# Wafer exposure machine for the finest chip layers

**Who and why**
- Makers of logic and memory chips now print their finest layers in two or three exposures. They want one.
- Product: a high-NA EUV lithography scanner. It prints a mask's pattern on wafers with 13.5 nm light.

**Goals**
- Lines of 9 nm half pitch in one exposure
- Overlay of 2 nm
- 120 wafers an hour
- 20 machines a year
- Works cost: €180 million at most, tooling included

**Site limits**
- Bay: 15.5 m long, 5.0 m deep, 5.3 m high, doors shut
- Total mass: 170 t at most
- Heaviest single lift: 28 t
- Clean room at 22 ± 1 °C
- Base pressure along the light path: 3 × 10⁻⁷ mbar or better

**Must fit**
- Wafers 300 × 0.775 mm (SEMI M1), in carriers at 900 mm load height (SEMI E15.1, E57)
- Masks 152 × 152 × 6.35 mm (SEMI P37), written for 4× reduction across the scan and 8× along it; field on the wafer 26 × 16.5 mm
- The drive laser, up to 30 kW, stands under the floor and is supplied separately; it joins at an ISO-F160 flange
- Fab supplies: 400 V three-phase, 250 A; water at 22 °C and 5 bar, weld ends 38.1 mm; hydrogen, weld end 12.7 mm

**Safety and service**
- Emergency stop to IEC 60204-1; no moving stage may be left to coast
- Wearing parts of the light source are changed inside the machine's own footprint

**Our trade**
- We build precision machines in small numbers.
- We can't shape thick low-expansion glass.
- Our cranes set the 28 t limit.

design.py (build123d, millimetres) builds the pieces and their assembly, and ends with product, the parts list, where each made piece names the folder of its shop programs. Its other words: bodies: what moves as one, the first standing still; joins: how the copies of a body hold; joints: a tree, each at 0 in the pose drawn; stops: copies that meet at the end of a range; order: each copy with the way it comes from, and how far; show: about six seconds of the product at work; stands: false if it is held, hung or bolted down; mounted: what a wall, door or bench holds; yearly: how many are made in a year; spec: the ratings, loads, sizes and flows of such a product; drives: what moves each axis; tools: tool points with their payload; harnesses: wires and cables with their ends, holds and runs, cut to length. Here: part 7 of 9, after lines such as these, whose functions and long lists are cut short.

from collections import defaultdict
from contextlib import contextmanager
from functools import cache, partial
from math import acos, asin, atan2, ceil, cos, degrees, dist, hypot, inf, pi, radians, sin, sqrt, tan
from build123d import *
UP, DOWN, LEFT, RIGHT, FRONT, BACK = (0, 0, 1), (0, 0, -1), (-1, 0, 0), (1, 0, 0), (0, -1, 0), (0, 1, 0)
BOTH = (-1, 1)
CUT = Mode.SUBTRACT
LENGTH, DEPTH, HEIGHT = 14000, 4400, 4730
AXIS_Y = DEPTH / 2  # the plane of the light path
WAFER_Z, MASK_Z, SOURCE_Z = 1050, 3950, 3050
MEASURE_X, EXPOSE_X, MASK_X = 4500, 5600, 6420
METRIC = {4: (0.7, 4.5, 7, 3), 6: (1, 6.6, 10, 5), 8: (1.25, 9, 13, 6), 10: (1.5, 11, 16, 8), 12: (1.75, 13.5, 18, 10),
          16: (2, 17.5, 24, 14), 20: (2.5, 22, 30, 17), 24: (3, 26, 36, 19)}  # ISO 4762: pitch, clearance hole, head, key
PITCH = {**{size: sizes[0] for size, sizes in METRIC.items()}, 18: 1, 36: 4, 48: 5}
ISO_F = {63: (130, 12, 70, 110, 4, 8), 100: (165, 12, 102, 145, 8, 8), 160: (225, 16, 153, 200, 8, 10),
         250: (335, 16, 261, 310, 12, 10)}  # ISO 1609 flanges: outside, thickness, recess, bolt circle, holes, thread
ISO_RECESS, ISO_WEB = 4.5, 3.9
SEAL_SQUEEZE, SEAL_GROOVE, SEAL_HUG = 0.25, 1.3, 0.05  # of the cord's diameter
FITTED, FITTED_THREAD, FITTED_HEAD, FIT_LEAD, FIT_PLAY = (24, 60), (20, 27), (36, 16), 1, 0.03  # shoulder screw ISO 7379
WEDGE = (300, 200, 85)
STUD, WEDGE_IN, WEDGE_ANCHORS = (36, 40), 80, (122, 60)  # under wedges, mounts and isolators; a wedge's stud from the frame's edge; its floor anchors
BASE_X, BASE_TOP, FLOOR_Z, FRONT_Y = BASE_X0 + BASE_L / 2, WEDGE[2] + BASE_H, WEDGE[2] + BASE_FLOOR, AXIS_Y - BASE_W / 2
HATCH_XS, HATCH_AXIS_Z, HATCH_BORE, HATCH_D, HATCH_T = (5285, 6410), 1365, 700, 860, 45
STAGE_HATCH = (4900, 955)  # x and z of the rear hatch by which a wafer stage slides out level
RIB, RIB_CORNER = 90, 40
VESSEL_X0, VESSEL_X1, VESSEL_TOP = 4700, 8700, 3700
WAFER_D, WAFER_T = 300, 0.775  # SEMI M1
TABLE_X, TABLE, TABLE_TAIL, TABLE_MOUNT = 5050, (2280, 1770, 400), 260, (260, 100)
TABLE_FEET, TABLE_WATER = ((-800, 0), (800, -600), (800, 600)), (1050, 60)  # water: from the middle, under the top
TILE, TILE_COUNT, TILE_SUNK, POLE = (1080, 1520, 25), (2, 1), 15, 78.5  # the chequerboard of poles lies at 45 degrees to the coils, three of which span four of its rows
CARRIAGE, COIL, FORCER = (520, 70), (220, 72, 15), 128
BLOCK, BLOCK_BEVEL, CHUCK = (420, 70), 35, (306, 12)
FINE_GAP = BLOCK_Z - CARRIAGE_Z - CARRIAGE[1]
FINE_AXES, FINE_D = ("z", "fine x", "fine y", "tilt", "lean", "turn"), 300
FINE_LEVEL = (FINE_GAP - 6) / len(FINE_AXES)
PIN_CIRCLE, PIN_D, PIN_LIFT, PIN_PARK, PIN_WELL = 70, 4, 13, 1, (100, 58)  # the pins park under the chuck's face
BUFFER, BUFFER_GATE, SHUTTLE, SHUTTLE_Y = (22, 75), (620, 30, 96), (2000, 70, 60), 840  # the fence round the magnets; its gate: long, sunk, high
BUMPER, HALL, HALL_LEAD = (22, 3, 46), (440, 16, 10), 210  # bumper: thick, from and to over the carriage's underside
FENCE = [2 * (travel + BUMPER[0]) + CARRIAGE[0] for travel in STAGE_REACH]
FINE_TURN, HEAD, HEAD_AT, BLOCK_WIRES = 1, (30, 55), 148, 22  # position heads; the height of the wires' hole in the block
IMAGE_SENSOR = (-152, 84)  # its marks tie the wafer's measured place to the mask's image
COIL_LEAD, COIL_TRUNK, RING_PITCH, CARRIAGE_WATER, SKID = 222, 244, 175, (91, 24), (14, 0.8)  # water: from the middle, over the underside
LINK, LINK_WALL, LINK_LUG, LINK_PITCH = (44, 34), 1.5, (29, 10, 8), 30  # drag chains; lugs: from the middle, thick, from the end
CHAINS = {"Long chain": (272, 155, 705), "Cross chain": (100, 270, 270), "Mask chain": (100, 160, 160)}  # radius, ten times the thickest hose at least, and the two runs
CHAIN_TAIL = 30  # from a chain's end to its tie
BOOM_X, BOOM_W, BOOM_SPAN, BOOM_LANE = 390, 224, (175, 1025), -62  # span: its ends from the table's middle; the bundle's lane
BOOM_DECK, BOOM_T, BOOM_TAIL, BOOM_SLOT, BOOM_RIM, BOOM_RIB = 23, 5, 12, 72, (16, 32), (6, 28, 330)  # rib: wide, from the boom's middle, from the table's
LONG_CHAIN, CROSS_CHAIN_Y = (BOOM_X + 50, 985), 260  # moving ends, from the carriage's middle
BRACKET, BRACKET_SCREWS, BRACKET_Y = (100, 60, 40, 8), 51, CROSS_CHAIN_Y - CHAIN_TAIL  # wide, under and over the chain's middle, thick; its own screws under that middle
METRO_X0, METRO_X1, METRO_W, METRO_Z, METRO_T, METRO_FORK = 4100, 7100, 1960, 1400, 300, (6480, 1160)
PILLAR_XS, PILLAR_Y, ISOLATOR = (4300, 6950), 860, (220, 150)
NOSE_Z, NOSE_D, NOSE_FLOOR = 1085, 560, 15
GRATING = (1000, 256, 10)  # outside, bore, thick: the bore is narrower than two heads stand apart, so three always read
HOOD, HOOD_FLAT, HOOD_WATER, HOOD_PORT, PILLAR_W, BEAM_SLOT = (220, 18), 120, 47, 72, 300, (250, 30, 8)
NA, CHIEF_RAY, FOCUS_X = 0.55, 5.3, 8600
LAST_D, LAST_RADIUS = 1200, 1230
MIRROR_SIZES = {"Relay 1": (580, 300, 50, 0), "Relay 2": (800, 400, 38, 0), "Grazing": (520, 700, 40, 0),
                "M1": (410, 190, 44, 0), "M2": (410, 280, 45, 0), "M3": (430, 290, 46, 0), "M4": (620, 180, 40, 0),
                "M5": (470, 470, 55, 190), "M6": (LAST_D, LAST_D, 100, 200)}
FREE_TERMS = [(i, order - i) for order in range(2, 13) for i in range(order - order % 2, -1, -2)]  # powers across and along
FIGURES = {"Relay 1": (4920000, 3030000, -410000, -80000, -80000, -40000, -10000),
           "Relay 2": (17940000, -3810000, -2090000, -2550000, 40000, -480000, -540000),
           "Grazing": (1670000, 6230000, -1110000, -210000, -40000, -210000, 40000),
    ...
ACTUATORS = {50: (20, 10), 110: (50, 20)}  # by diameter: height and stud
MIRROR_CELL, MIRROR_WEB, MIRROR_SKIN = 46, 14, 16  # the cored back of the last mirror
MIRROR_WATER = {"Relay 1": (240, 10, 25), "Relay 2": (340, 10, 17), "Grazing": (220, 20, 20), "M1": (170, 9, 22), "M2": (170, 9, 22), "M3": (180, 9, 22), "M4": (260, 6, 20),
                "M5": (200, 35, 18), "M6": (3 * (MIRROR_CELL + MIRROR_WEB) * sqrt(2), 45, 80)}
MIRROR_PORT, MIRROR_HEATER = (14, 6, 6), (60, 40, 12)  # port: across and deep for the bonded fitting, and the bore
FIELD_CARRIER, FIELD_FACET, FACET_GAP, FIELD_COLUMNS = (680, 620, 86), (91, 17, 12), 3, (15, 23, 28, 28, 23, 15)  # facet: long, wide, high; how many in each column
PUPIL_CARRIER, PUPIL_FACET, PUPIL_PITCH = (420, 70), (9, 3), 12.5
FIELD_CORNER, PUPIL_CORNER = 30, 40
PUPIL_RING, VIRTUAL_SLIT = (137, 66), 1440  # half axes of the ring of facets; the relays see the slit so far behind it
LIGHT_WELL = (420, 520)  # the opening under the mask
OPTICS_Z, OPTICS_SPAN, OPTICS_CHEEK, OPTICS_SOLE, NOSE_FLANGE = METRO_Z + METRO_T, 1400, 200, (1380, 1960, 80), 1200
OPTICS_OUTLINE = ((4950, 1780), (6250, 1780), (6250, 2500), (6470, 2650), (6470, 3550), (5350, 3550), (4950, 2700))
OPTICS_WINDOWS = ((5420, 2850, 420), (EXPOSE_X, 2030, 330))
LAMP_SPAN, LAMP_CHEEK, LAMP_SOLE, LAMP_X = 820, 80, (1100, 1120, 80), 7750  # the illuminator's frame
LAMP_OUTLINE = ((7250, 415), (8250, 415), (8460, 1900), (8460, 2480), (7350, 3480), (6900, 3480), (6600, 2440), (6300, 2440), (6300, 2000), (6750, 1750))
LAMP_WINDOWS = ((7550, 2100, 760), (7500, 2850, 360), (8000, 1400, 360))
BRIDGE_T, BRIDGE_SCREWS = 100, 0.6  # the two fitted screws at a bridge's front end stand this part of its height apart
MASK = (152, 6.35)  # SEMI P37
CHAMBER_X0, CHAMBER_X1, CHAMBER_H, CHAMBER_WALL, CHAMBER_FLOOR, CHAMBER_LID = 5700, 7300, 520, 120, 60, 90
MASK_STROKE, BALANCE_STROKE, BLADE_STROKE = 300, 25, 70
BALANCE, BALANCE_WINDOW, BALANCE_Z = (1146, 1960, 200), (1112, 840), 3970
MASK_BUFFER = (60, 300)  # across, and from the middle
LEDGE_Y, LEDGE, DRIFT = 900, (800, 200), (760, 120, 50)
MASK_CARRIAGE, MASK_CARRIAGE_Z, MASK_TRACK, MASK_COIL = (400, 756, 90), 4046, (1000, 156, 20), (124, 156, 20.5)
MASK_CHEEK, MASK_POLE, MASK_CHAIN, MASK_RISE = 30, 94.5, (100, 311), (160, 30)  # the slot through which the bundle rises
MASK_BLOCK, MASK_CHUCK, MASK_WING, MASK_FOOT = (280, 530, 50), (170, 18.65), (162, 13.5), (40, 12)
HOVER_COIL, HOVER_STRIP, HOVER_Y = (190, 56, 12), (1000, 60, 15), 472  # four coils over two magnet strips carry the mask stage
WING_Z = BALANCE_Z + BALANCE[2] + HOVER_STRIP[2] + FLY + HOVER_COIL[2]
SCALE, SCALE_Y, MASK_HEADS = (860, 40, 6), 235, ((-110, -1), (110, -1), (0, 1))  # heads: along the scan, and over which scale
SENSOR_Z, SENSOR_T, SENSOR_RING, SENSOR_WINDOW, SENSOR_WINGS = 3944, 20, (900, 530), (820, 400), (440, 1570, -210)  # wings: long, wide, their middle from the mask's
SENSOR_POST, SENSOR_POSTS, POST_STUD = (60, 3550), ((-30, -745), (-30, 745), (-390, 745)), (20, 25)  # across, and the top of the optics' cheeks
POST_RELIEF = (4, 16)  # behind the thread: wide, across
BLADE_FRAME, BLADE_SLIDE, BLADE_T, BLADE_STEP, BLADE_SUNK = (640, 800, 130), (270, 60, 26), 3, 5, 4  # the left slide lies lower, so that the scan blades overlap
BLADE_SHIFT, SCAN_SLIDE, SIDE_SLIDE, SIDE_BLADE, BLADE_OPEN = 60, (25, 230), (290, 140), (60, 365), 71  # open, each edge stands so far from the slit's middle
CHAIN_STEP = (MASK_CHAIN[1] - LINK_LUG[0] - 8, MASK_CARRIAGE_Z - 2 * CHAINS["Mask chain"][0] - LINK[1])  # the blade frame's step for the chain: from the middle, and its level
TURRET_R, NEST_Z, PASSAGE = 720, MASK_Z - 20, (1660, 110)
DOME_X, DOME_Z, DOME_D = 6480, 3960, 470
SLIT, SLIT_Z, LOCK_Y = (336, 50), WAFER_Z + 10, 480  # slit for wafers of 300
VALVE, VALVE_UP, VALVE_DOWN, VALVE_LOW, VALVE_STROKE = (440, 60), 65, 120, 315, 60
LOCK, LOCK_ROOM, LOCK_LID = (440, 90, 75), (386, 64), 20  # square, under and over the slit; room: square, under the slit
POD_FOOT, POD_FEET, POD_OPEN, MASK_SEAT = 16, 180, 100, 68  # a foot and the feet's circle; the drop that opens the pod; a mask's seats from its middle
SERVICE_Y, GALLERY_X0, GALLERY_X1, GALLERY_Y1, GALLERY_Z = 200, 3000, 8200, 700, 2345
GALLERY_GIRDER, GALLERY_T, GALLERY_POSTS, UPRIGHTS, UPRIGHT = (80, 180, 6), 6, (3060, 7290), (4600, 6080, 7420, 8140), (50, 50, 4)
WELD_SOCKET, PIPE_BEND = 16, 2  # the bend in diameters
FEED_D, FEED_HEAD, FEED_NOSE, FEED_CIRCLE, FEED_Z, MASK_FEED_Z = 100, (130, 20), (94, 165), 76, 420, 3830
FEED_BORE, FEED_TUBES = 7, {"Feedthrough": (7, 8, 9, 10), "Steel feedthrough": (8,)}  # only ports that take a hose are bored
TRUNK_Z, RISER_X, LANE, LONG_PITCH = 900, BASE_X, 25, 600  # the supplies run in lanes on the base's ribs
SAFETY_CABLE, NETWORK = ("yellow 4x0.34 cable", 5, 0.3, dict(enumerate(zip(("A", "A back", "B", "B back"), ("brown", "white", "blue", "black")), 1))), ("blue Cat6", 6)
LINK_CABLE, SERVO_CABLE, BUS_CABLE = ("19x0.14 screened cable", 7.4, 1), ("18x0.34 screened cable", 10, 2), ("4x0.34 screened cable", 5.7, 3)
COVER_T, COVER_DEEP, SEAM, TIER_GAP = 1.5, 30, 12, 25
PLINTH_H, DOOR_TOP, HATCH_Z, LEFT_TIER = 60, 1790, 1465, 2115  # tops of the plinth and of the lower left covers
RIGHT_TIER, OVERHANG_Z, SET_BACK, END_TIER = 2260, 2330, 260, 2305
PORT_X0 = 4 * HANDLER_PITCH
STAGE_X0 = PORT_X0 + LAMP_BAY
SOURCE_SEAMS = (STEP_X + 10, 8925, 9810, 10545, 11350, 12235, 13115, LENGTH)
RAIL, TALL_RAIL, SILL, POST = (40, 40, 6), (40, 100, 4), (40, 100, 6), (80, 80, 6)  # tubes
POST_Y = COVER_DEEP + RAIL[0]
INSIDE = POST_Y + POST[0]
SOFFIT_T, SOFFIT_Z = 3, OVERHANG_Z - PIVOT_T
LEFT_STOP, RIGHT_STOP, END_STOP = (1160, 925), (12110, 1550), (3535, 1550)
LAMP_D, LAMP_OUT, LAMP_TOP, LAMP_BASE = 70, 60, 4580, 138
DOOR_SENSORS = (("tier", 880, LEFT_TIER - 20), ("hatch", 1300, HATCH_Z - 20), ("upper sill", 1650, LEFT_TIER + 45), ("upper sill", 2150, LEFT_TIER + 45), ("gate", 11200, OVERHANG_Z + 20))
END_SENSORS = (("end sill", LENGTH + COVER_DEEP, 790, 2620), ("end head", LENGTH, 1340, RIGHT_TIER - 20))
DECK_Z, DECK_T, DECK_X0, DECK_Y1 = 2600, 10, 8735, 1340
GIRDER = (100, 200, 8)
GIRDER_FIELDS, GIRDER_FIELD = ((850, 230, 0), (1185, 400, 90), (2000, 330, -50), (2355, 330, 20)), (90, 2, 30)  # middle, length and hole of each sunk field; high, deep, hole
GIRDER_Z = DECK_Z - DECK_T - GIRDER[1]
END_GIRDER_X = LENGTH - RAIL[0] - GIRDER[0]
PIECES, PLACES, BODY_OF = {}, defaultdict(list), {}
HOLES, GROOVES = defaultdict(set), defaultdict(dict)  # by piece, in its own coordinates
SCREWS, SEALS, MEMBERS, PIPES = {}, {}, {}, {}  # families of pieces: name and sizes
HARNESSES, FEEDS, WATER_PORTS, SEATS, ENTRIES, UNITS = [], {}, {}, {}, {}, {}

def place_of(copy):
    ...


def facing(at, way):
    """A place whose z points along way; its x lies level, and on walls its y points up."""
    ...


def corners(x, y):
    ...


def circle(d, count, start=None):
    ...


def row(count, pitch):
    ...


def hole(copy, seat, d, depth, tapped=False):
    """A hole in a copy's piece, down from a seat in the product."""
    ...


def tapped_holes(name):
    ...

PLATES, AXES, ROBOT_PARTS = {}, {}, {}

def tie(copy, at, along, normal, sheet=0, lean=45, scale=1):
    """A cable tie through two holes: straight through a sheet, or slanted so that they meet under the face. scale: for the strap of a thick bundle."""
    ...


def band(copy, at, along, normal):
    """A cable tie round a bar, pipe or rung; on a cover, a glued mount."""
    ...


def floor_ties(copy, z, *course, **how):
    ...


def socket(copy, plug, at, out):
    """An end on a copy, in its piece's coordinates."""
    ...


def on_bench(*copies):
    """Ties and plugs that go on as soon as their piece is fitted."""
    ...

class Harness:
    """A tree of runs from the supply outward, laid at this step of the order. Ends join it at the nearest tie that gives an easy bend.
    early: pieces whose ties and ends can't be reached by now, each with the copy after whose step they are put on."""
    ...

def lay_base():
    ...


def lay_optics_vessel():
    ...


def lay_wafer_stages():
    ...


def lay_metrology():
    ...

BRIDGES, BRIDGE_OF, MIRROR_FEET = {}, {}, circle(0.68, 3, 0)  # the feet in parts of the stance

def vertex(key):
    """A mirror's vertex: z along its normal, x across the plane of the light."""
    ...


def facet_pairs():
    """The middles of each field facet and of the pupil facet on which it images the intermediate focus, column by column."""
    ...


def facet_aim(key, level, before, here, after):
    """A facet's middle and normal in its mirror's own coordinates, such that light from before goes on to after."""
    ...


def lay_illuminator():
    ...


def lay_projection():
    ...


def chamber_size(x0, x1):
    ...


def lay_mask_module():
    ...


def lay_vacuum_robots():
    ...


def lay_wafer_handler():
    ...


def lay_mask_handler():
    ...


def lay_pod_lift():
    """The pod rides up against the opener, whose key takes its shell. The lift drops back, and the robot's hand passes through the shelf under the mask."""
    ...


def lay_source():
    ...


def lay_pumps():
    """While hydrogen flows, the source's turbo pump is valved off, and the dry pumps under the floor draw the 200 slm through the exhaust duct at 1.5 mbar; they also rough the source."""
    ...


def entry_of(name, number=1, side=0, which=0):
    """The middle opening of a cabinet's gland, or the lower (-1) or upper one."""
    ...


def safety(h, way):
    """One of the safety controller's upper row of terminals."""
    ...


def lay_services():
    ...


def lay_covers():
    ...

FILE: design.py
def wire_covers():
    """From the controllers on the gallery to stops, interlocks, lamp and consoles; each door is reached along its hinge."""
    control, deck, level, half = entry_of("Junction box", 3), "Gallery deck-1", GALLERY_Z + GALLERY_T, POST[0] / 2
    behind = lambda bar, z, *xs: [tie(bar, (x, POST_Y, z), RIGHT, BACK, RAIL[2]) for x in xs]
    beside = lambda bar, way, *zs, along=UP: [tie(bar, place_of(bar).position + Vector(way) * half + Vector(0, 0, z), along, way, POST[2]) for z in zs]
    on_door = lambda leaf, x, z, along: band(leaf, (x, place_of(leaf).position.Y + COVER_T, z), along, BACK)
    stops = [socket(f"Stop contacts-{n}", "screw", (0, 19, -39), BACK) for n in (1, 2, 3)]
    panels = [socket(f"Touch panel-{n}", "M12 8", (-150, 100, -40), DOWN) for n in (1, 2)]
    sensors = [socket(copy, "lead", (0, 0, 14), UP) for copy in (*[UNITS[key, x] for key, x, _ in DOOR_SENSORS], "Port sensor-1")]
    lamp, tier, middle = socket("Lamp foot-1", "M12 4", (0, LAMP_OUT, LAMP_BASE / 2), BACK), LEFT_TIER - 20, control[1].position
    bare_frame = dict.fromkeys(("Door head rail", "Soffit", "End girder"), "Port sensor-1")  # tied before the covers are hung
    with Harness("Covers", bare_frame | on_bench("Machine controller-1", "Safety controller-1")) as h:
        left = floor_ties(deck, level, (6150, 360), (3100, 360), sheet=GALLERY_T, pitch=LONG_PITCH + 20)
        h.run(control, middle + Vector(-200, 60, -120), *left, *beside("Cover post-3", BACK, 2750, 3400), Vector(STAGE_X0 - half - 8, INSIDE + 8, 3725),
              *beside("Cover post-3", LEFT, 4050), on_door("Lamp door-1", STAGE_X0 - 60, 4350, UP), lamp)
        h.run(left[-1], edge := Vector(GALLERY_X0 - 80, 340, level), *beside("Cover post-3", RIGHT, 2000, 1400))
        h.branch(*behind("Door head rail-1", DOOR_TOP - 20, 3100), panels[0])
        h.run(left[-1], edge, *beside("Cover post-3", BACK, 2250, along=RIGHT), *behind("Tier rail-1", tier, 2350), *beside("Cover post-2", BACK, tier, along=RIGHT),
              *behind("Tier rail-1", tier, 1550, 1100))
        h.branch(*beside("Cover post-2", BACK, 1700), Vector(1800, INSIDE, 1500), *behind("Hatch rail-1", HATCH_Z - 20, 1550), sensors[1])
        h.branch(*beside("Cover post-2", RIGHT, 1850, 1300), on_door("Handler door-1", PORT_X0 - 60, 1100, UP), on_door("Handler door-1", 1750, 1030, RIGHT), on_door("Handler door-1", 1300, 1030, RIGHT), stops[0])
        beams = [at.position.X for at in PLACES["Platform beam"]]
        soffit = [tie("Soffit-1", (x, SET_BACK + 15, SOFFIT_Z), RIGHT, UP, SOFFIT_T) for x in (8550, *[(a + b) / 2 + u for a, b in zip(beams, beams[1:]) for u in row(2, (b - a) / 3)])]
        girder = [Vector(beams[-1], SET_BACK + 20, SOFFIT_Z + 8), Vector(END_GIRDER_X - 60, SET_BACK + INSIDE, SOFFIT_Z + 25),
                  *[tie("End girder-1", (END_GIRDER_X + 30, y, GIRDER_Z), BACK, DOWN, GIRDER[2]) for y in (700, 1400)], Vector(END_GIRDER_X - 20, 1700, GIRDER_Z - 10),
                  *[tie("End girder-1", (END_GIRDER_X, y, GIRDER_Z + 40), BACK, LEFT, GIRDER[2]) for y in range(1960, 3400, 680)]]
        h.run(control, middle + Vector(200, 60, -120), *floor_ties(deck, level, (7100, 360), (8150, 360), sheet=GALLERY_T, pitch=LONG_PITCH),
              *soffit, *girder, Vector(END_GIRDER_X, END_STOP[0], 2150), band("End stop panel-1", (LENGTH - COVER_T, END_STOP[0], 1800), UP, LEFT), stops[2])
        series = [socket(copy, "lead", (0, 0, 14), UP) for copy in UNITS["source doors"]]
        for end in series[:-2]:
            x = end[2].position.X
            under_beam = [Vector(beam, SET_BACK + 25, SOFFIT_Z + 12) for beam in beams if 0 < x - beam < 3 * GIRDER[0]]
            h.branch(*under_beam, Vector(x, SET_BACK + POST_Y + 20, SOFFIT_Z + 20), (end[2] * Pos(0, 45, 45)).position, end)
        h.branch(Vector(SOURCE_SEAMS[3], SET_BACK + 30, SOFFIT_Z + 15), Vector(SOURCE_SEAMS[3] + 100, SET_BACK + 95, SOFFIT_Z + 10), *beside("Platform post-2", RIGHT, 2100), on_door("Console door-1", SOURCE_SEAMS[3] + 60, 1850, UP), panels[1])
        h.branch(Vector(SOURCE_SEAMS[5] - 170, SET_BACK + 95, SOFFIT_Z), *beside("Platform post-3", LEFT, 2100), on_door("Stop door-1", SOURCE_SEAMS[5] - 60, 1850, UP), stops[1])
        for k, end in enumerate([*stops, *sensors, lamp], 4):
            h.cable(h.gear(control, "Safety controller-1", k % 7 + 1, 7, "spring", k // 7 - 1), end, *SAFETY_CABLE)
        drop = Vector(END_GIRDER_X - 30, END_SENSORS[0][2], DECK_Z)
        hole("Platform deck-1", Pos(drop), 45, DECK_T)
        h.branch(drop - Vector(0, 0, 150), drop, drop + Vector(40, 0, 45), series[-2])
        for a, b in zip([safety(h, 12), *series], series):
            h.cable(a, b, *SAFETY_CABLE[:3])
        for way, end in enumerate(panels, 1):
            h.cable(h.gear(control, "Machine controller-1", way, 2, "M12 8", 1), end, *LINK_CABLE)


lay_base()
lay_wafer_stages()
lay_vacuum_robots()
lay_metrology()
lay_illuminator()
lay_projection()
lay_optics_vessel()
lay_mask_module()
lay_mask_handler()
lay_pod_lift()
lay_wafer_handler()
lay_source()
lay_pumps()
lay_services()
lay_covers()
wire_covers()
for unit_name, entry in PIECES.items():  # bought units list the holes that screws go into
    if "bought" in entry and tapped_holes(unit_name):
        entry.setdefault("threads", []).extend(tapped_holes(unit_name))


# ==================== Features: each works on the part that is being built ====================

def slab(x0, x1, y0, y1, z0, z1, mode=Mode.ADD):
    with Locations(((x0 + x1) / 2, (y0 + y1) / 2, (z0 + z1) / 2)):
        Box(abs(x1 - x0), abs(y1 - y0), abs(z1 - z0), mode=mode)

def pad(wide, high, z0, z1, corner=0, at=((0, 0),), on=Location(), mode=Mode.ADD):
    """Rectangles at points of a plane, extruded from z0 to z1."""
    with BuildSketch(Plane(on * Pos(0, 0, z0))) as outline:
        with Locations(*at):
            RectangleRounded(wide, high, corner) if corner else Rectangle(wide, high)
    extrude(outline.sketch, z1 - z0, dir=Plane(on).z_dir, mode=mode)


def boss(d, z0, z1, at=((0, 0),), on=Location(), mode=Mode.ADD):
    """Circles at points of a plane, extruded from z0 to z1."""
    with Locations(*[on * Pos(u, v, (z0 + z1) / 2) for u, v in at]):
        Cylinder(d / 2, abs(z1 - z0), mode=mode)


def pocket(*sizes, **where):
    pad(*sizes, **where, mode=CUT)


def bore(*sizes, **where):
    boss(*sizes, **where, mode=CUT)


def prism(points, z0, z1, corner=0, on=Location(), mode=Mode.ADD):
    with BuildSketch(Plane(on * Pos(0, 0, z0))) as outline:
        Polygon(*points, align=None)
        if corner:
            fillet(outline.vertices(), corner)
    extrude(outline.sketch, z1 - z0, dir=Plane(on).z_dir, mode=mode)


def turned(*points, mode=Mode.ADD):
    """A profile of (diameter, z), revolved about z."""
    with BuildSketch(Plane.XZ) as profile:
        Polygon(*[(d / 2, z) for d, z in points], align=None)
    revolve(profile.sketch, Axis.Z, mode=mode)


def folded(points, thick, z0, z1, on=Location(), bend=1):
    """Sheet to the left of a line with square corners; the inside radius is so many thicknesses."""
    ways = [(Vector(b) - Vector(a)).normalized() for a, b in zip(points, points[1:])]
    inward = [Vector(-w.Y, w.X) * thick for w in ways]
    inner = [Vector(p) + a + b for p, a, b in zip(points, [Vector(), *inward], [*inward, Vector()])]
    with BuildSketch(Plane(on * Pos(0, 0, z0))) as section:
        Polygon(*points, *[(p.X, p.Y) for p in inner[::-1]], align=None)
        sides = [pair[::1 if a.cross(b).Z > 0 else -1] for a, b, *pair in zip(ways, ways[1:], points[1:], inner[1:])]
        for bends, radius in zip(zip(*sides), ((bend + 1) * thick, bend * thick)):
            fillet([v for v in section.vertices() if any((Vector(v) - Vector(p)).length < 1e-3 for p in bends)], radius)
    extrude(section.sketch, z1 - z0, dir=Plane(on).z_dir)


def tray(wide, high, deep, thick, bend):
    """A sheet on y = 0 from the origin to (wide, high), with four flanges toward +y."""
    edge = (bend + 1) * thick
    folded([(0, deep), (0, 0), (wide, 0), (wide, deep)], thick, edge, high - edge, bend=bend)
    folded([(deep, high), (0, high), (0, 0), (deep, 0)], thick, edge, wide - edge, on=facing((0, 0, 0), RIGHT), bend=bend)


def iso_flange(size, on=Location(), name=None):
    """An ISO-F flange with its face on z = 0. A made piece has its bolt holes from the layout."""
    outside, thick, recess, pcd, count, thread = ISO_F[size]
    boss(outside, 0, thick, on=on)
    bore(recess, 0, ISO_RECESS, on=on)
    machine(name) if name else bore(METRIC[thread][1], 0, thick, at=circle(pcd, count), on=on)


def machine(name):
    """The seal grooves, ports, screw holes and tapped holes that the layout gives this piece."""
    for face, ring in GROOVES[name].values():
        wide, high, cord, corner = SEALS[ring]
        with BuildSketch(Plane(face)) as groove:
            inner = (2 * SEAL_HUG - 1) * cord
            for grow, mode in ((inner + 2 * SEAL_GROOVE * cord, Mode.ADD), (inner, CUT)):  # the ring is stretched onto the inner wall
                RectangleRounded(wide + grow, high + grow, corner + grow / 2, mode=mode) if high else Circle((wide + grow) / 2, mode=mode)
        extrude(groove.sketch, -cord * (1 - SEAL_SQUEEZE), dir=Plane(face).z_dir, mode=CUT)
    drills = defaultdict(list)
    for at, way, d, depth, tapped in sorted(HOLES[name]):
        drills[d, depth].append(Plane(at, z_dir=way))
        if tapped and "folder" in PIECES[name]:  # the core drill goes three pitches further
            drills[d - PITCH[d], depth + 3 * PITCH[d]].append(Plane(at, z_dir=way))
    for (d, depth), mouths in drills.items():
        with Locations(*mouths):
            Cylinder(d / 2, depth, align=(Align.CENTER, Align.CENTER, Align.MIN), mode=CUT)


def cheek(name, outline, windows, origin, thick):
    local = lambda x, z: (x - origin[0], z - origin[1])
    prism([local(*p) for p in outline], -thick / 2, thick / 2, 30)
    for x, z, d in windows:
        bore(d, -thick / 2, thick / 2, at=[local(x, z)])
    machine(name)


def chamber(x0, x1, wall, floor, passage):
    long, wide = chamber_size(x0, x1)
    pad(long, wide, 0, CHAMBER_H, 40)
    pocket(long - 2 * wall, wide - 2 * wall, floor, CHAMBER_H, RIB_CORNER)
    pocket(*PASSAGE, -wall, 0, 20, on=facing((passage * long / 2, 0, NEST_Z - VESSEL_TOP), (passage, 0, 0)))  # the turret swings through here


def lock(name, seats):
    side, under, over = LOCK
    pad(side, side, -under, over, 10)
    pocket(LOCK_ROOM[0], LOCK_ROOM[0], -LOCK_ROOM[1], over, 15)
    pocket(*SLIT, -side / 2, side / 2, 6, on=facing((0, 0, 0), RIGHT))
    boss(16, -LOCK_ROOM[1], 0, at=seats)
    machine(name)


# ==================== Pieces ====================

# ---- Standard parts, sections and pipes
def make_screw(name):
    size, length = SCREWS[name]
    _, _, head, key = METRIC[size]
    with BuildPart() as part:
        turned((0, -length), (size, -length), (size, 0), (head, 0), (head, size), (0, size))
        with BuildSketch(Plane.XY.offset(size)):
            RegularPolygon(key / 2, 6, major_radius=False)
        extrude(amount=-0.55 * size, mode=CUT)
    return part.part


def make_seal(name):
    wide, high, cord, corner = SEALS[name]
    with BuildPart() as part:
        if high:
            with BuildSketch(mode=Mode.PRIVATE) as course:
                RectangleRounded(wide, high, corner)
            line = course.sketch.face().outer_wire()
            with BuildSketch(Plane(line @ 0, z_dir=line % 0)):
                Circle(cord / 2)
            sweep(path=line)
        else:
            Torus(wide / 2, cord / 2)
    return part.part


def make_centering_ring(size):
    recess = ISO_F[size][2]
    with BuildPart() as part:
        boss(recess + 20, 0, ISO_WEB)
        boss(recess - 0.3, -2, ISO_WEB + 2)
        bore(recess - 4, -2, ISO_WEB + 2)
    return part.part


def make_member(name):
    (wide, high, wall), length = MEMBERS[name]
    with BuildPart() as part:
        pad(wide, high, 0, length, wall)
        pocket(wide - 2 * wall, high - 2 * wall, 0, length)
        for middle, long, _ in GIRDER_FIELDS * (name == "Platform girder"):
            pocket(GIRDER_FIELD[0], long, -GIRDER_FIELD[1], 0, 10, on=facing((-wide / 2, 0, middle), LEFT))
        machine(name)
    return part.part


def make_pipe(name):
    (d, wall), points = PIPES[name]
    with BuildPart() as part:
        with BuildLine() as course:
            FilletPolyline(*points, radius=PIPE_BEND * d) if len(points) > 2 else Line(*points)
        with BuildSketch(Plane(points[0], z_dir=points[1])):
            Circle(d / 2)
            Circle(d / 2 - wall, mode=CUT)
        sweep(path=course.wire())
        machine(name)
    return part.part


# ---- Frames and chambers
@cache
def rib_cells(name):
    """The size and places of a plate's pockets; they are left out round openings, ports and screws, and under cable ties."""
    (wide, high, _), (along, across, deep), openings, _ = PLATES[name]
    cell = ((wide - 3 * RIB) / along, (high - 3 * RIB) / across)
    kept = [*openings, *[(*at[:2], *[d + (6 - RIB) * (d < 8 and not tapped)] * 2) for at, _, d, depth, tapped in HOLES[name] if at[2] + depth > -deep - 20]]
    free = lambda u, v: all(abs(u - a) > (cell[0] + w) / 2 or abs(v - b) > (cell[1] + h) / 2 for a, b, w, h in kept)
    return (cell[0] - RIB, cell[1] - RIB), [(u, v) for u in row(along, cell[0]) for v in row(across, cell[1]) if free(u, v)]


def make_plate(name):
    (wide, high, thick), ribs, openings, corner = PLATES[name]
    with BuildPart() as part:
        pad(wide, high, -thick, 0, corner)
        if ribs:
            size, cells = rib_cells(name)
            pocket(*size, -ribs[2], 0, RIB_CORNER, at=cells)
        for u, v, w, h in openings:
            pocket(w, h, -thick, 0, min(RIB_CORNER, h / 4), at=[(u, v)])
        machine(name)
    return part.part


def make_levelling_wedge():
    with BuildPart() as part:
        pad(*WEDGE[:2], 0, WEDGE[2], 6)
        boss(STUD[0], WEDGE[2], WEDGE[2] + STUD[1])
        bore(METRIC[24][1], 0, WEDGE[2], at=[(-WEDGE_ANCHORS[0], s * WEDGE_ANCHORS[1]) for s in BOTH])
        prism(circle(41.6, 6), 0, 21.6, on=facing((-WEDGE[0] / 2, 0, WEDGE[2] / 2), LEFT))
    return part.part


def make_round_cover():
    with BuildPart() as part:
        turned((0, -10), (HATCH_BORE - 8, -10), (HATCH_BORE - 2, -7), (HATCH_BORE - 2, 0), (HATCH_D, 0), (HATCH_D, HATCH_T), (HATCH_BORE + 40, HATCH_T), (HATCH_BORE, HATCH_T + 20), (0, HATCH_T + 20))
        machine("Round cover")
    return part.part


def make_feedthrough(name):
    with BuildPart() as part:
        turned((0, -FEED_NOSE[1]), (FEED_NOSE[0], -FEED_NOSE[1]), (FEED_NOSE[0], -40), (FEED_D, -40), (FEED_D, 0), (0, 0))
        prism(circle(FEED_HEAD[0], 8), 0, FEED_HEAD[1], 6)
        for port in FEED_TUBES[name]:
            bore(FEED_BORE, -FEED_NOSE[1], FEED_HEAD[1], at=[circle(FEED_CIRCLE, 10, 0)[port - 1]])
    return part.part


def make_vacuum_gauge():
    with BuildPart() as part:
        turned((10, -14), (20, -14), (20, 12), (60, 12), (60, 70), (0, 70), (0, 30), (10, 30))
        prism(circle(34.6, 6), 0, 12)
        bore(10, -14, 30)
    return part.part


def make_vent_valve():
    with BuildPart() as part:
        boss(20, -14, 0)
        pad(44, 44, 0, 30, 4)
        pad(40, 56, 30, 70, 4)  # solenoid
        bore(8, -14, 15)
        bore(5, 0, 22, on=facing((0, 0, 12), BACK))
    return part.part


def make_flow_switch():
    with BuildPart() as part:
        turned((0, -24), (3, -24), (3, -10), (12, -10), (12, 10), (28, 10), (28, 60), (0, 60))
        prism(circle(21.9, 6), 0, 10)
    return part.part


def make_screw_plug():
    with BuildPart() as part:
        boss(12, -10, 0)
        prism(circle(6.9, 6), -5, 0, mode=CUT)
    return part.part


def make_axis_part(name):
    (long, wide, high), carriage = AXES[name]
    with BuildPart() as part:
        if carriage:
            pad(carriage, wide, high / 2 + 0.1, high, 2)
        else:
            pad(long, wide, 0, high / 2, 2)
            pad(8, wide / 5, high / 2, 0.9 * high, at=corners(long / 2 - 6, 0.38 * wide))  # end buffers
        machine(name)
    return part.part


# ---- Wafer stages and metrology
def make_table_mount():
    with BuildPart() as part:
        pad(TABLE_MOUNT[0], 180, 0, 20, 15)
        boss(170, 20, TABLE_MOUNT[1])
        boss(59.8, TABLE_MOUNT[1], TABLE_MOUNT[1] + 20)
        boss(STUD[0], -STUD[1], 0)
    return part.part


def make_magnet_table():
    """The stages' balance mass, with a fence round the magnets and a gun-drilled water loop under them."""
    (thick, high), (long, sunk, _), gate = BUFFER, BUFFER_GATE, [(STAGE_HATCH[0] - TABLE_X, (FENCE[1] + BUFFER[0]) / 2)]
    with BuildPart() as part:
        pad(TABLE[0] + TABLE_TAIL, TABLE[1], -TABLE[2], 0, 20, at=[(TABLE_TAIL / 2, 0)])
        pad(*[side + 2 * thick for side in FENCE], 0, high, RIB_CORNER + thick)
        pocket(*FENCE, 0, high, RIB_CORNER)
        pocket(long + 2, 2 * thick, 0, high, at=gate)
        pocket(long, thick + 0.3, -sunk, 0, 8, at=gate)
        bore(60, -TABLE[2], 25 - TABLE[2], at=TABLE_FEET)
        pocket(330, 330, -TABLE[2], -250, RIB_CORNER, at=[(u, v) for u in row(3, 420) for v in row(4, 420)])
        pocket(TILE[0] * TILE_COUNT[0], TILE[1] * TILE_COUNT[1], -TILE_SUNK, 0, RIB_CORNER)
        machine("Magnet table")
    return part.part


def make_magnet_tile():
    with BuildPart() as part:
        pad(TILE[0] - 1, TILE[1] - 1, -TILE_SUNK, TILE[2], RIB_CORNER)
        for s in BOTH:  # the pattern starts from the table's middle, and so runs on from tile to tile
            pocket(1, 3 * TILE[0], TILE[2] - 0.5, TILE[2], at=[(u, 0) for u in row(34, POLE)], on=Pos(TILE[0] / 2, 0) * Rot(0, 0, 45 * s))
    return part.part


def make_cable_boom():
    """It rides on the shuttle, and reaches over the fence toward the table's middle. The long chain is screwed under its tail."""
    (tip, tail), heel, under, top = [SHUTTLE_Y - v for v in BOOM_SPAN], -SHUTTLE[1] / 2, BOOM_DECK - BOOM_T, BOOM_DECK + BOOM_RIM[1]
    wide, aside, start = BOOM_RIB
    with BuildPart() as part:
        pad(BOOM_W, SHUTTLE[1], 0, BOOM_DECK)
        slab(-BOOM_W / 2, BOOM_W / 2, tail, tip, under, top)
        pocket(BOOM_W - 2 * BOOM_RIM[0], 2 * (tip - heel + BOOM_SLOT), BOOM_DECK, top, 10, at=[(0, tip)])
        pocket(BOOM_W - 2 * BOOM_RIM[0], 2 * (tip - tail), under + BOOM_TAIL, top, at=[(0, tip)])
        pocket(BOOM_W - 2 * BOOM_RIM[0], BOOM_SLOT, 0, top, 10, at=[(0, heel - BOOM_SLOT / 2)])  # the bundle comes up from the long chain
        pad(wide, SHUTTLE_Y - start, BOOM_DECK, top, 2, at=[(s * aside, (SHUTTLE_Y - start) / 2) for s in BOTH])
        slab(-BOOM_W, BOOM_W, SHUTTLE_Y - CROSS_CHAIN_Y - CHAIN_TAIL, tip, top - BOOM_RIM[1] / 2, top, CUT)  # for the cross chain's lugs
        pocket(BOOM_RIM[0], 2 * (tip - tail), top - BOOM_RIM[1] / 2, top, at=[(s * BOOM_W / 2, 0) for s in BOTH])
        machine("Cable boom")
    return part.part


def make_cable_bracket():
    wide, under, over, thick = BRACKET
    with BuildPart() as part:
        pad(wide, under + over, -thick / 2, thick / 2, 5, at=[(0, (over - under) / 2)])
        machine("Cable bracket")
    return part.part


def make_chain(name):
    (radius, *runs), (wide, high) = CHAINS[name], LINK
    lower, upper = (run - 2 * LINK_LUG[2] for run in runs)
    with BuildPart() as part:
        with BuildLine(Plane.XZ) as course:
            Line((-lower, -radius), (0, -radius))
            ThreePointArc((0, -radius), (radius, 0), (0, radius))
            Line((0, radius), (-upper, radius))
        line = course.wire()
        with BuildSketch(Plane(facing((-lower, 0, -radius), RIGHT))):
            Rectangle(wide, high)
            Rectangle(wide - 2 * LINK_WALL, high - 2 * LINK_WALL, mode=CUT)
        sweep(path=line)
        links = int(line.length / LINK_PITCH)
        with Locations(*[Plane(line @ (k / links), x_dir=line % (k / links), z_dir=BACK) for k in range(1, links)]):
            Box(LINK_PITCH / 3, 1.5 * high, wide - 4 * LINK_WALL, mode=CUT)  # between the crossbars
    return part.part


def make_chain_end():
    """Its outer face lies on z = 0, and the chain goes on toward x."""
    (wide, high), (aside, thick, half) = LINK, LINK_LUG
    with BuildPart() as part:
        pad(2 * half, wide, 0, high, at=[(half, 0)])
        pad(2 * half, 2 * aside + 14, 0, thick, at=[(half, 0)])
        pocket(2 * half, wide - 2 * LINK_WALL, LINK_WALL, high - LINK_WALL, at=[(half, 0)])
        machine("Chain end")
    return part.part


def make_position_head():
    with BuildPart() as part:
        turned((0, -HEAD[1]), (HEAD[0], -HEAD[1]), (HEAD[0], 0), (20, 0), (20, -2), (0, -2))
    return part.part


def make_image_sensor():
    with BuildPart() as part:
        boss(HEAD[0], -HEAD[1], 0)
    return part.part


def make_stage_carriage():
    groove = make_hall_array(0.2)
    with BuildPart() as part:
        pad(CARRIAGE[0], CARRIAGE[0], 0, CARRIAGE[1], 20)
        pocket(COIL[0] + 8, COIL[0] + 8, 0, COIL[2], 12, at=corners(FORCER, FORCER))
        pocket(110, 110, 34, CARRIAGE[1], 12, at=corners(65, 65))
        boss(SKID[0], -SKID[1], 0, at=circle(CARRIAGE[0] - 40, 4, 0))  # it lands on these when the current is off
        add(groove, mode=CUT)
        machine("Stage carriage")
    return part.part


def make_hall_array(play=0):
    long, wide, thick = HALL
    with BuildPart() as part:
        for turn in (0, 90):
            pad(long + play, wide + play, 0, thick, 6.5, on=Rot(0, 0, turn))
    return part.part


def make_stage_bumper():
    thick, *span = BUMPER
    with BuildPart() as part:
        pad(*[CARRIAGE[0] + 2 * thick] * 2, *span, 20 + thick)
        pocket(*[CARRIAGE[0] + 0.1] * 2, *span, 20)
    return part.part


def make_stage_coil():
    with BuildPart() as part:
        pad(*COIL[:2], 0, COIL[2], 30)
        pocket(COIL[0] - 52, COIL[1] - 52, 0, COIL[2], 4)
    return part.part


def make_fine_actuator(tier):
    with BuildPart() as part:
        if tier:
            boss(FINE_D, 0.1, FINE_LEVEL)
        else:
            pad(360, 360, 0, 6, 15)
            turned((FINE_D + 0.1, 6), (FINE_D + 6, 6), (FINE_D + 6, 4 + FINE_LEVEL), (FINE_D + 0.1, 4 + FINE_LEVEL))
            pad(24, 160, 6, FINE_GAP - 8, 4, at=[(-166, 0), (166, 0)])
            pad(160, 24, 6, FINE_GAP - 8, 4, at=[(0, -166), (0, 166)])
            machine("Fine actuator 0")
    return part.part


def make_stage_block():
    with BuildPart() as part:
        pad(BLOCK[0], BLOCK[0], 0, BLOCK[1])
        chamfer(part.edges().group_by(Axis.Z)[-1], BLOCK_BEVEL)
        bore(PIN_WELL[0], BLOCK[1] - PIN_WELL[1], BLOCK[1])
        pocket(66, 66, 0, 45, 8, at=[(u, v) for u in row(5, 74) for v in row(5, 74) if hypot(u, v) > 110])
        bore(HEAD[0] + 0.2, 0, BLOCK[1], at=[*corners(HEAD_AT, HEAD_AT), IMAGE_SENSOR])
        machine("Stage block")
    return part.part


def make_pin_actuator():
    with BuildPart() as part:
        turned((0, 0), (40, 0), (40, 30), (20.2, 30), (20.2, 4), (0, 4))
    return part.part


def make_pin_plunger():
    with BuildPart() as part:
        boss(20, 4.1, 36)
    return part.part


def make_pin_spider():
    with BuildPart() as part:
        boss(PIN_CIRCLE + 12, 0, 5)
        boss(PIN_D, 5, PIN_WELL[1] + CHUCK[1] - PIN_PARK - 36, at=circle(PIN_CIRCLE, 3, 0))
    return part.part


def make_wafer_chuck():
    """Takes a 300 mm wafer; its electrodes are buried."""
    with BuildPart() as part:
        boss(CHUCK[0], 0, CHUCK[1])
        bore(PIN_D + 1, 0, CHUCK[1], at=circle(PIN_CIRCLE, 3, 0))
    return part.part


def make_wafer():
    with BuildPart() as part:
        boss(WAFER_D, 0, WAFER_T)
        prism([(WAFER_D / 2 - 1, 0), (WAFER_D / 2 + 1, -2), (WAFER_D / 2 + 1, 2)], 0, WAFER_T, mode=CUT)
    return part.part


def make_isolator_pillar():
    tall = METRO_Z - ISOLATOR[1] - FLOOR_Z
    with BuildPart() as part:
        prism([(40, 0), (220, 0), (220, tall), (-120, tall), (-120, tall - 90), (40, tall - 190)], -PILLAR_W / 2, PILLAR_W / 2, on=facing((0, 0, 0), RIGHT))
        slab(-230, 230, 40, 220, 0, 50)
        machine("Isolator pillar")
    return part.part


def make_isolator():
    with BuildPart() as part:
        pad(290, ISOLATOR[0] + 10, 0, 20, 15)
        turned((0, 20), (ISOLATOR[0], 20), (ISOLATOR[0], 115), (160, 115), (160, 130), (200, 130), (200, ISOLATOR[1]), (0, ISOLATOR[1]))
        boss(STUD[0], -STUD[1], 0)
        machine("Isolator")
    return part.part


def make_metrology_frame():
    x0, x1, fork, half, gap = METRO_X0 - EXPOSE_X, METRO_X1 - EXPOSE_X, METRO_FORK[0] - EXPOSE_X, METRO_W / 2, METRO_FORK[1] / 2
    with BuildPart() as part:
        prism([(x0, -half), (x1, -half), (x1, -gap), (fork, -gap), (fork, gap), (x1, gap), (x1, half), (x0, half)], 0, METRO_T, 60)
        bore(NOSE_FLANGE + 40, 0, METRO_T)
        pocket(320, 380, 120, METRO_T, RIB_CORNER, at=[(x0 + u, v) for u in (230, 620) for v in row(3, 450)])
        machine("Metrology frame")
    return part.part


def make_sensor_column():
    tall = METRO_Z - NOSE_Z
    with BuildPart() as part:
        turned((60, 0), (NOSE_D + 60, 0), (NOSE_D + 60, 40), (NOSE_D, 70), (NOSE_D, tall - 30), (720, tall - 30), (720, tall),
               (NOSE_D - 60, tall), (NOSE_D - 60, NOSE_FLOOR), (60, NOSE_FLOOR))
        pocket(*BEAM_SLOT[:2], 0, NOSE_FLOOR, BEAM_SLOT[2])  # the height sensor's beam
        machine("Sensor column")
    return part.part


def make_grating_plate():
    with BuildPart() as part:
        turned((GRATING[1], -GRATING[2]), (GRATING[0], -GRATING[2]), (GRATING[0], 0), (GRATING[1], 0))
    return part.part


def make_alignment_sensor():
    with BuildPart() as part:
        turned((0, -30), (30, -30), (56, -12), (56, 0), (190, 0), (190, 12), (120, 12), (120, 240), (0, 240))
        machine("Alignment sensor")
    return part.part


def make_height_sensor():
    with BuildPart() as part:
        pad(100, 130, 0, 12, 6)
        prism([(-50, 12), (50, 12), (50, 130), (0, 130), (-50, 60)], -40, 40, on=facing((0, 0, 0), FRONT))
        machine("Height sensor")
    return part.part


# ---- Illuminator and projection optics
def mirror_face(key, u, v=0):
    """The height of a mirror's face over its back."""
    wide, high, thick, _ = MIRROR_SIZES[key]
    return thick + sum(nm * 1e-6 * (2 * u / wide) ** i * (2 * v / high) ** j for nm, (i, j) in zip(FIGURES[key], FREE_TERMS))


def make_mirror(key):
    """A disc, pierced or with two flats, and a free-form face; its back lies on z = 0."""
    wide, high, thick, eye = MIRROR_SIZES[key]
    grid = [[(u, v, mirror_face(key, u, v)) for u in row(19, wide / 17)] for v in row(19, high / 17)]
    figure = Face.make_surface_from_array_of_points(grid, tol=1e-4, max_deg=5)
    with BuildPart() as part:
        boss(max(wide, high), 0, 3 * thick)
        if eye:
            bore(eye, 0, 3 * thick)
        else:
            pad(*[side * (1 + (side == max(wide, high))) for side in (wide, high)], 0, 3 * thick, mode=Mode.INTERSECT)
        add(Solid.extrude(figure, (0, 0, 4 * thick)), mode=CUT)
        if wide == LAST_D:  # cored from the back, in rows along the water's bores; the cells at the edges are smaller
            cells, pitch = defaultdict(list), MIRROR_CELL + MIRROR_WEB
            for spot in (Vector(u, v).rotate(Axis.Z, MIRROR_WATER[key][1]) for u in row(wide // pitch, pitch) for v in row(wide // pitch, pitch)):
                d = min(MIRROR_CELL, 2 * int(min(wide / 2 - spot.length, spot.length - eye / 2)) - MIRROR_WEB)
                if d >= MIRROR_WEB:
                    cells[d, round(mirror_face(key, spot.length - d / 2) - MIRROR_SKIN)].append((spot.X, spot.Y))
            for (d, deep), spots in cells.items():
                bore(d, 0, deep, at=spots)
        machine(f"Mirror {key}")
    return part.part


def make_mirror_heater():
    with BuildPart() as part:
        pad(*MIRROR_HEATER[:2], -MIRROR_HEATER[2], 0, 3)
    return part.part


def make_mirror_actuator(d):
    tall, stud = ACTUATORS[d]
    with BuildPart() as part:
        turned((0, -1.2 * stud), (stud, -1.2 * stud), (stud, 0), (d, 0), (d, 0.7 * tall), (d / 2, 0.7 * tall), (d / 2, 0.8 * tall), (0.8 * d, 0.8 * tall), (0.8 * d, tall), (0, tall))
    return part.part


def make_bridge(name):
    span, high, eye = BRIDGES[name]
    with BuildPart() as part:
        pad(span - FIT_PLAY, high, -BRIDGE_T, 0)
        chamfer(part.edges().filter_by(Axis.X).group_by(Axis.Z)[0], 25)
        if eye:
            bore(eye, -BRIDGE_T, 0)
        machine(name)
    return part.part


def make_optics_cheek():
    with BuildPart() as part:
        cheek("Optics cheek", OPTICS_OUTLINE, OPTICS_WINDOWS, (EXPOSE_X, OPTICS_Z + OPTICS_SOLE[2]), OPTICS_CHEEK)
    return part.part


def make_illuminator_cheek():
    with BuildPart() as part:
        cheek("Illuminator cheek", LAMP_OUTLINE, LAMP_WINDOWS, (LAMP_X, FLOOR_Z + LAMP_SOLE[2]), LAMP_CHEEK)
    return part.part


def make_field_facet_mirror():
    """Each facet is a hollow sphere, tilted toward its own pupil facet."""
    (long, wide, high), thick, focus = FIELD_FACET, FIELD_CARRIER[2], Vector(FOCUS_X, AXIS_Y, SOURCE_Z)
    facets = []
    for here, target in facet_pairs():
        middle, normal = facet_aim("Field", thick + high, focus, here, target)
        slant = cos(radians((focus - here).get_angle(target - here) / 2))
        radius = round(2 * slant / (1 / dist(focus, here) + 1 / dist(target, here)))
        with BuildPart() as facet:
            pad(long, wide, thick, thick + 2 * high, at=[(middle.X, middle.Y)])
            with Locations(middle + normal * radius):
                Sphere(radius, rotation=(90, 0, 0), mode=CUT)
        facets.append(facet.part)
    with BuildPart() as part:
        pad(*FIELD_CARRIER[:2], 0, thick, FIELD_CORNER)
        add(facets)
        machine("Field facet mirror")
    return part.part


def make_pupil_facet_mirror():
    """Each facet is tilted to lay its field facet on the slit; its hollow, under a micron deep, comes with the polish."""
    (side, thick), (d, high), centre = PUPIL_CARRIER, PUPIL_FACET, vertex("Pupil").position
    slit, facets = centre + (centre - vertex("Relay 1").position).normalized() * VIRTUAL_SLIT, []
    for source, here in facet_pairs():
        middle, normal = facet_aim("Pupil", thick + high, source, here, 2 * here - slit)
        with BuildPart() as facet:
            boss(d, thick, thick + 2 * high, at=[(middle.X, middle.Y)])
            split(bisect_by=Plane(middle, z_dir=normal), keep=Keep.BOTTOM)
        facets.append(facet.part)
    with BuildPart() as part:
        pad(side, side, 0, thick, PUPIL_CORNER)
        add(facets)
        machine("Pupil facet mirror")
    return part.part


def make_optics_nose():
    tall = OPTICS_Z - NOSE_Z
    with BuildPart() as part:
        turned((110, 0), (NOSE_D + 60, 0), (NOSE_D + 60, 140), (NOSE_FLANGE - 85, tall - 30), (NOSE_FLANGE, tall - 30), (NOSE_FLANGE, tall),
               (NOSE_FLANGE - 130, tall), (NOSE_D - 50, 100), (NOSE_D - 50, NOSE_FLOOR), (110, NOSE_FLOOR))
        machine("Optics nose")
    return part.part


def make_cooling_hood():
    """A cold plate over the wafer, with a round hole for the light; gas carries the wafer's heat to it."""
    with BuildPart() as part:
        prism([tuple(Vector(HOOD[0] / 2, s * HOOD_FLAT / 2).rotate(Axis.Z, turn))[:2] for turn in (45, 135, 225, 315) for s in BOTH], -HOOD[1], 0)
        prism(circle(210, 8), WAFER_Z + 7 - NOSE_Z, -HOOD[1], 10)
        for d, floor in ((76, -10), (62, -20), (50, WAFER_Z - NOSE_Z)):  # in steps round the cone of light
            bore(d, floor, 0)
        machine("Cooling hood")
    return part.part


# ---- Mask module
def make_mask_chamber():
    with BuildPart() as part:
        chamber(CHAMBER_X0, CHAMBER_X1, CHAMBER_WALL, CHAMBER_FLOOR, -1)
        pocket(*LIGHT_WELL, 0, CHAMBER_FLOOR, RIB_CORNER, at=[(MASK_X - (CHAMBER_X0 + CHAMBER_X1) / 2, 0)])
        pad(*LEDGE, CHAMBER_FLOOR, BALANCE_Z - DRIFT[2] - VESSEL_TOP, 10, at=[(MASK_X - (CHAMBER_X0 + CHAMBER_X1) / 2, s * LEDGE_Y) for s in BOTH])  # the balance mass runs on these
        machine("Mask chamber")
    return part.part


def make_blade_frame():
    (long, wide, thick), (start, level) = BLADE_FRAME, CHAIN_STEP
    with BuildPart() as part:
        pad(long, wide, -thick, 0, 20)
        pocket(240, 300, -thick, 0, RIB_CORNER, at=[(-BLADE_SHIFT, 0)])
        slab(-long, long, start, wide, level - VESSEL_TOP - CHAMBER_FLOOR - thick, 0, CUT)
        pocket(*[side + 20 for side in BLADE_SLIDE[:2]], -BLADE_SUNK, 0, 12, at=[(-BLADE_SHIFT - SCAN_SLIDE[0], -SCAN_SLIDE[1])])
        machine("Blade frame")
    return part.part


def make_scan_blade():
    edge = SCAN_SLIDE[0] + BLADE_STROKE - BLADE_OPEN
    with BuildPart() as part:
        prism([(-70, -20), (35, -20), (35, 20), (edge, 60), (edge, SCAN_SLIDE[1] + 75), (-70, SCAN_SLIDE[1] + 75)], 0, BLADE_T, 3)
        machine("Scan blade")
    return part.part


def make_side_blade():
    """It steps up, to pass over the scan blades."""
    half, long = SIDE_BLADE
    with BuildPart() as part:
        slab(-half, half, -20, 30, 0, BLADE_T)
        slab(-half, half, 20, 30, BLADE_T, BLADE_STEP)
        slab(-half, half, 20, long, BLADE_STEP, BLADE_STEP + BLADE_T)
        machine("Side blade")
    return part.part


def make_mask_magnet_track():
    with BuildPart() as part:
        pad(*MASK_TRACK[:2], 0, MASK_TRACK[2])
        pocket(2, MASK_TRACK[1], 10, MASK_TRACK[2], at=[(u, 0) for u in row(10, MASK_POLE)])
    return part.part


def make_mask_buffer():
    with BuildPart() as part:
        boss(MASK_BUFFER[0], 0, (BALANCE_WINDOW[0] - MASK_CARRIAGE[0]) / 2 - MASK_STROKE)
        chamfer(part.edges().group_by(Axis.Z)[-1], 2)
    return part.part


def make_mask_carriage():
    (long, wide, thick), wing = MASK_CARRIAGE, WING_Z - MASK_CARRIAGE_Z
    with BuildPart() as part:
        pad(long, wide, 0, thick)
        pad(long, MASK_CHEEK, (thick - MASK_COIL[1]) / 2, wing, at=[(0, s * (wide - MASK_CHEEK) / 2) for s in BOTH])
        pad(long, MASK_WING[0], wing, wing + MASK_WING[1], at=[(0, s * (wide / 2 - MASK_CHEEK + MASK_WING[0] / 2)) for s in BOTH])
        pad(*MASK_FOOT, wing - HOVER_COIL[2] - HOVER_STRIP[2], wing, 3, at=corners(long / 2 - 30, (BALANCE_WINDOW[1] + MASK_FOOT[1]) / 2 + 4))  # without current it lands on these
        pocket(130, 125, 24, thick, 15, at=[(u, v) for u in row(2, 142) for v in row(4, 137)])
        pocket(MASK_RISE[0] - 20, MASK_RISE[1], 0, thick, 11, at=[(MASK_CHAIN[0] - CHAIN_TAIL - MASK_RISE[0] / 2, MASK_CHAIN[1])])  # the bundle comes up from the chain
        machine("Mask carriage")
    return part.part


def make_mask_coil():
    with BuildPart() as part:
        pad(*MASK_COIL[:2], 0, MASK_COIL[2], 32)
        pocket(MASK_COIL[0] - 56, MASK_COIL[1] - 56, 0, MASK_COIL[2], 4)
    return part.part


def make_hover_coil():
    with BuildPart() as part:
        pad(*HOVER_COIL[:2], 0, HOVER_COIL[2], 24)
        pocket(HOVER_COIL[0] - 40, HOVER_COIL[1] - 40, 0, HOVER_COIL[2], 4)
    return part.part


def make_hover_strip():
    with BuildPart() as part:
        pad(*HOVER_STRIP[:2], 0, HOVER_STRIP[2])
    return part.part


def make_sensor_post():
    (d, level), (size, long), (wide, neck) = SENSOR_POST, POST_STUD, POST_RELIEF
    with BuildPart() as part:
        turned((0, -long), (size, -long), (size, -wide), (neck, -wide), (neck, 0), (d, 0), (d, SENSOR_Z - level), (0, SENSOR_Z - level))
        machine("Sensor post")
    return part.part


def make_sensor_frame():
    long, wide, middle = SENSOR_WINGS
    with BuildPart() as part:
        with BuildSketch() as plan:
            Rectangle(*SENSOR_RING)
            with Locations((middle, 0)):
                Rectangle(long, wide)
            fillet(plan.vertices(), 8)
        extrude(amount=-SENSOR_T)
        pocket(*SENSOR_WINDOW, -SENSOR_T, 0, 20)
        pocket(long - 160, 380, -SENSOR_T, 0, RIB_CORNER, at=[(middle, s * 490) for s in BOTH])
        machine("Sensor frame")
    return part.part


def make_mask_scale():
    with BuildPart() as part:
        pad(*SCALE[:2], 0, SCALE[2])
    return part.part


def make_mask_block():
    with BuildPart() as part:
        pad(MASK_BLOCK[1], MASK_BLOCK[0], 0, MASK_BLOCK[2], 8)
        pocket(70, 78, 0, 38, 8, at=[(u, v) for u in row(5, 80) for v in row(3, 88)])
        machine("Mask block")
    return part.part


def make_mask_chuck():
    """Holds a 152 mm mask face down; its electrodes are buried."""
    with BuildPart() as part:
        pad(MASK_CHUCK[0], MASK_CHUCK[0], 0, MASK_CHUCK[1], 6)
    return part.part


def make_mask():
    with BuildPart() as part:
        pad(MASK[0], MASK[0], 0, MASK[1], 2.5)
    return part.part


def make_service_dome():
    outer, inner = DOME_D / 2 - 40, DOME_D / 2 - 65
    with BuildPart() as part:
        with BuildSketch(Plane.XZ):
            with BuildLine():
                Polyline((inner, 0), (DOME_D / 2, 0), (DOME_D / 2, 25), (outer, 25))
                RadiusArc((outer, 25), (0, 120), -250)
                Line((0, 120), (0, 104))
                RadiusArc((0, 104), (inner, 0), 195)
            make_face()
        revolve(axis=Axis.Z)
        machine("Service dome")
    return part.part


# ---- Handlers
def make_wafer_lock():
    with BuildPart() as part:
        lock("Wafer lock", corners(70, 110))
    return part.part


def make_mask_lock():
    with BuildPart() as part:
        lock("Mask lock", corners(MASK_SEAT, MASK_SEAT))
    return part.part

def make_slit_valve():
    wide, thick = VALVE
    with BuildPart() as part:
        slab(-wide / 2, wide / 2, 0, thick, -VALVE_DOWN - 14, VALVE_UP)
        slab(-100, 100, 2, thick - 2, -VALVE_LOW, -VALVE_DOWN)
        slab(-SLIT[0] / 2 - 13, SLIT[0] / 2 + 13, 12, thick - 12, 6 - VALVE_DOWN, SLIT[1] / 2 + 10, CUT)
        pocket(*SLIT, -thick, 0, 6, on=facing((0, 0, 0), FRONT))
        machine("Slit valve")
    return part.part


def make_slit_valve_gate():
    with BuildPart() as part:
        pad(SLIT[0] + 20, SLIT[1] + 16, 12.1 - VALVE[1], -12.1, 6, on=facing((0, 0, 0), FRONT))
    return part.part
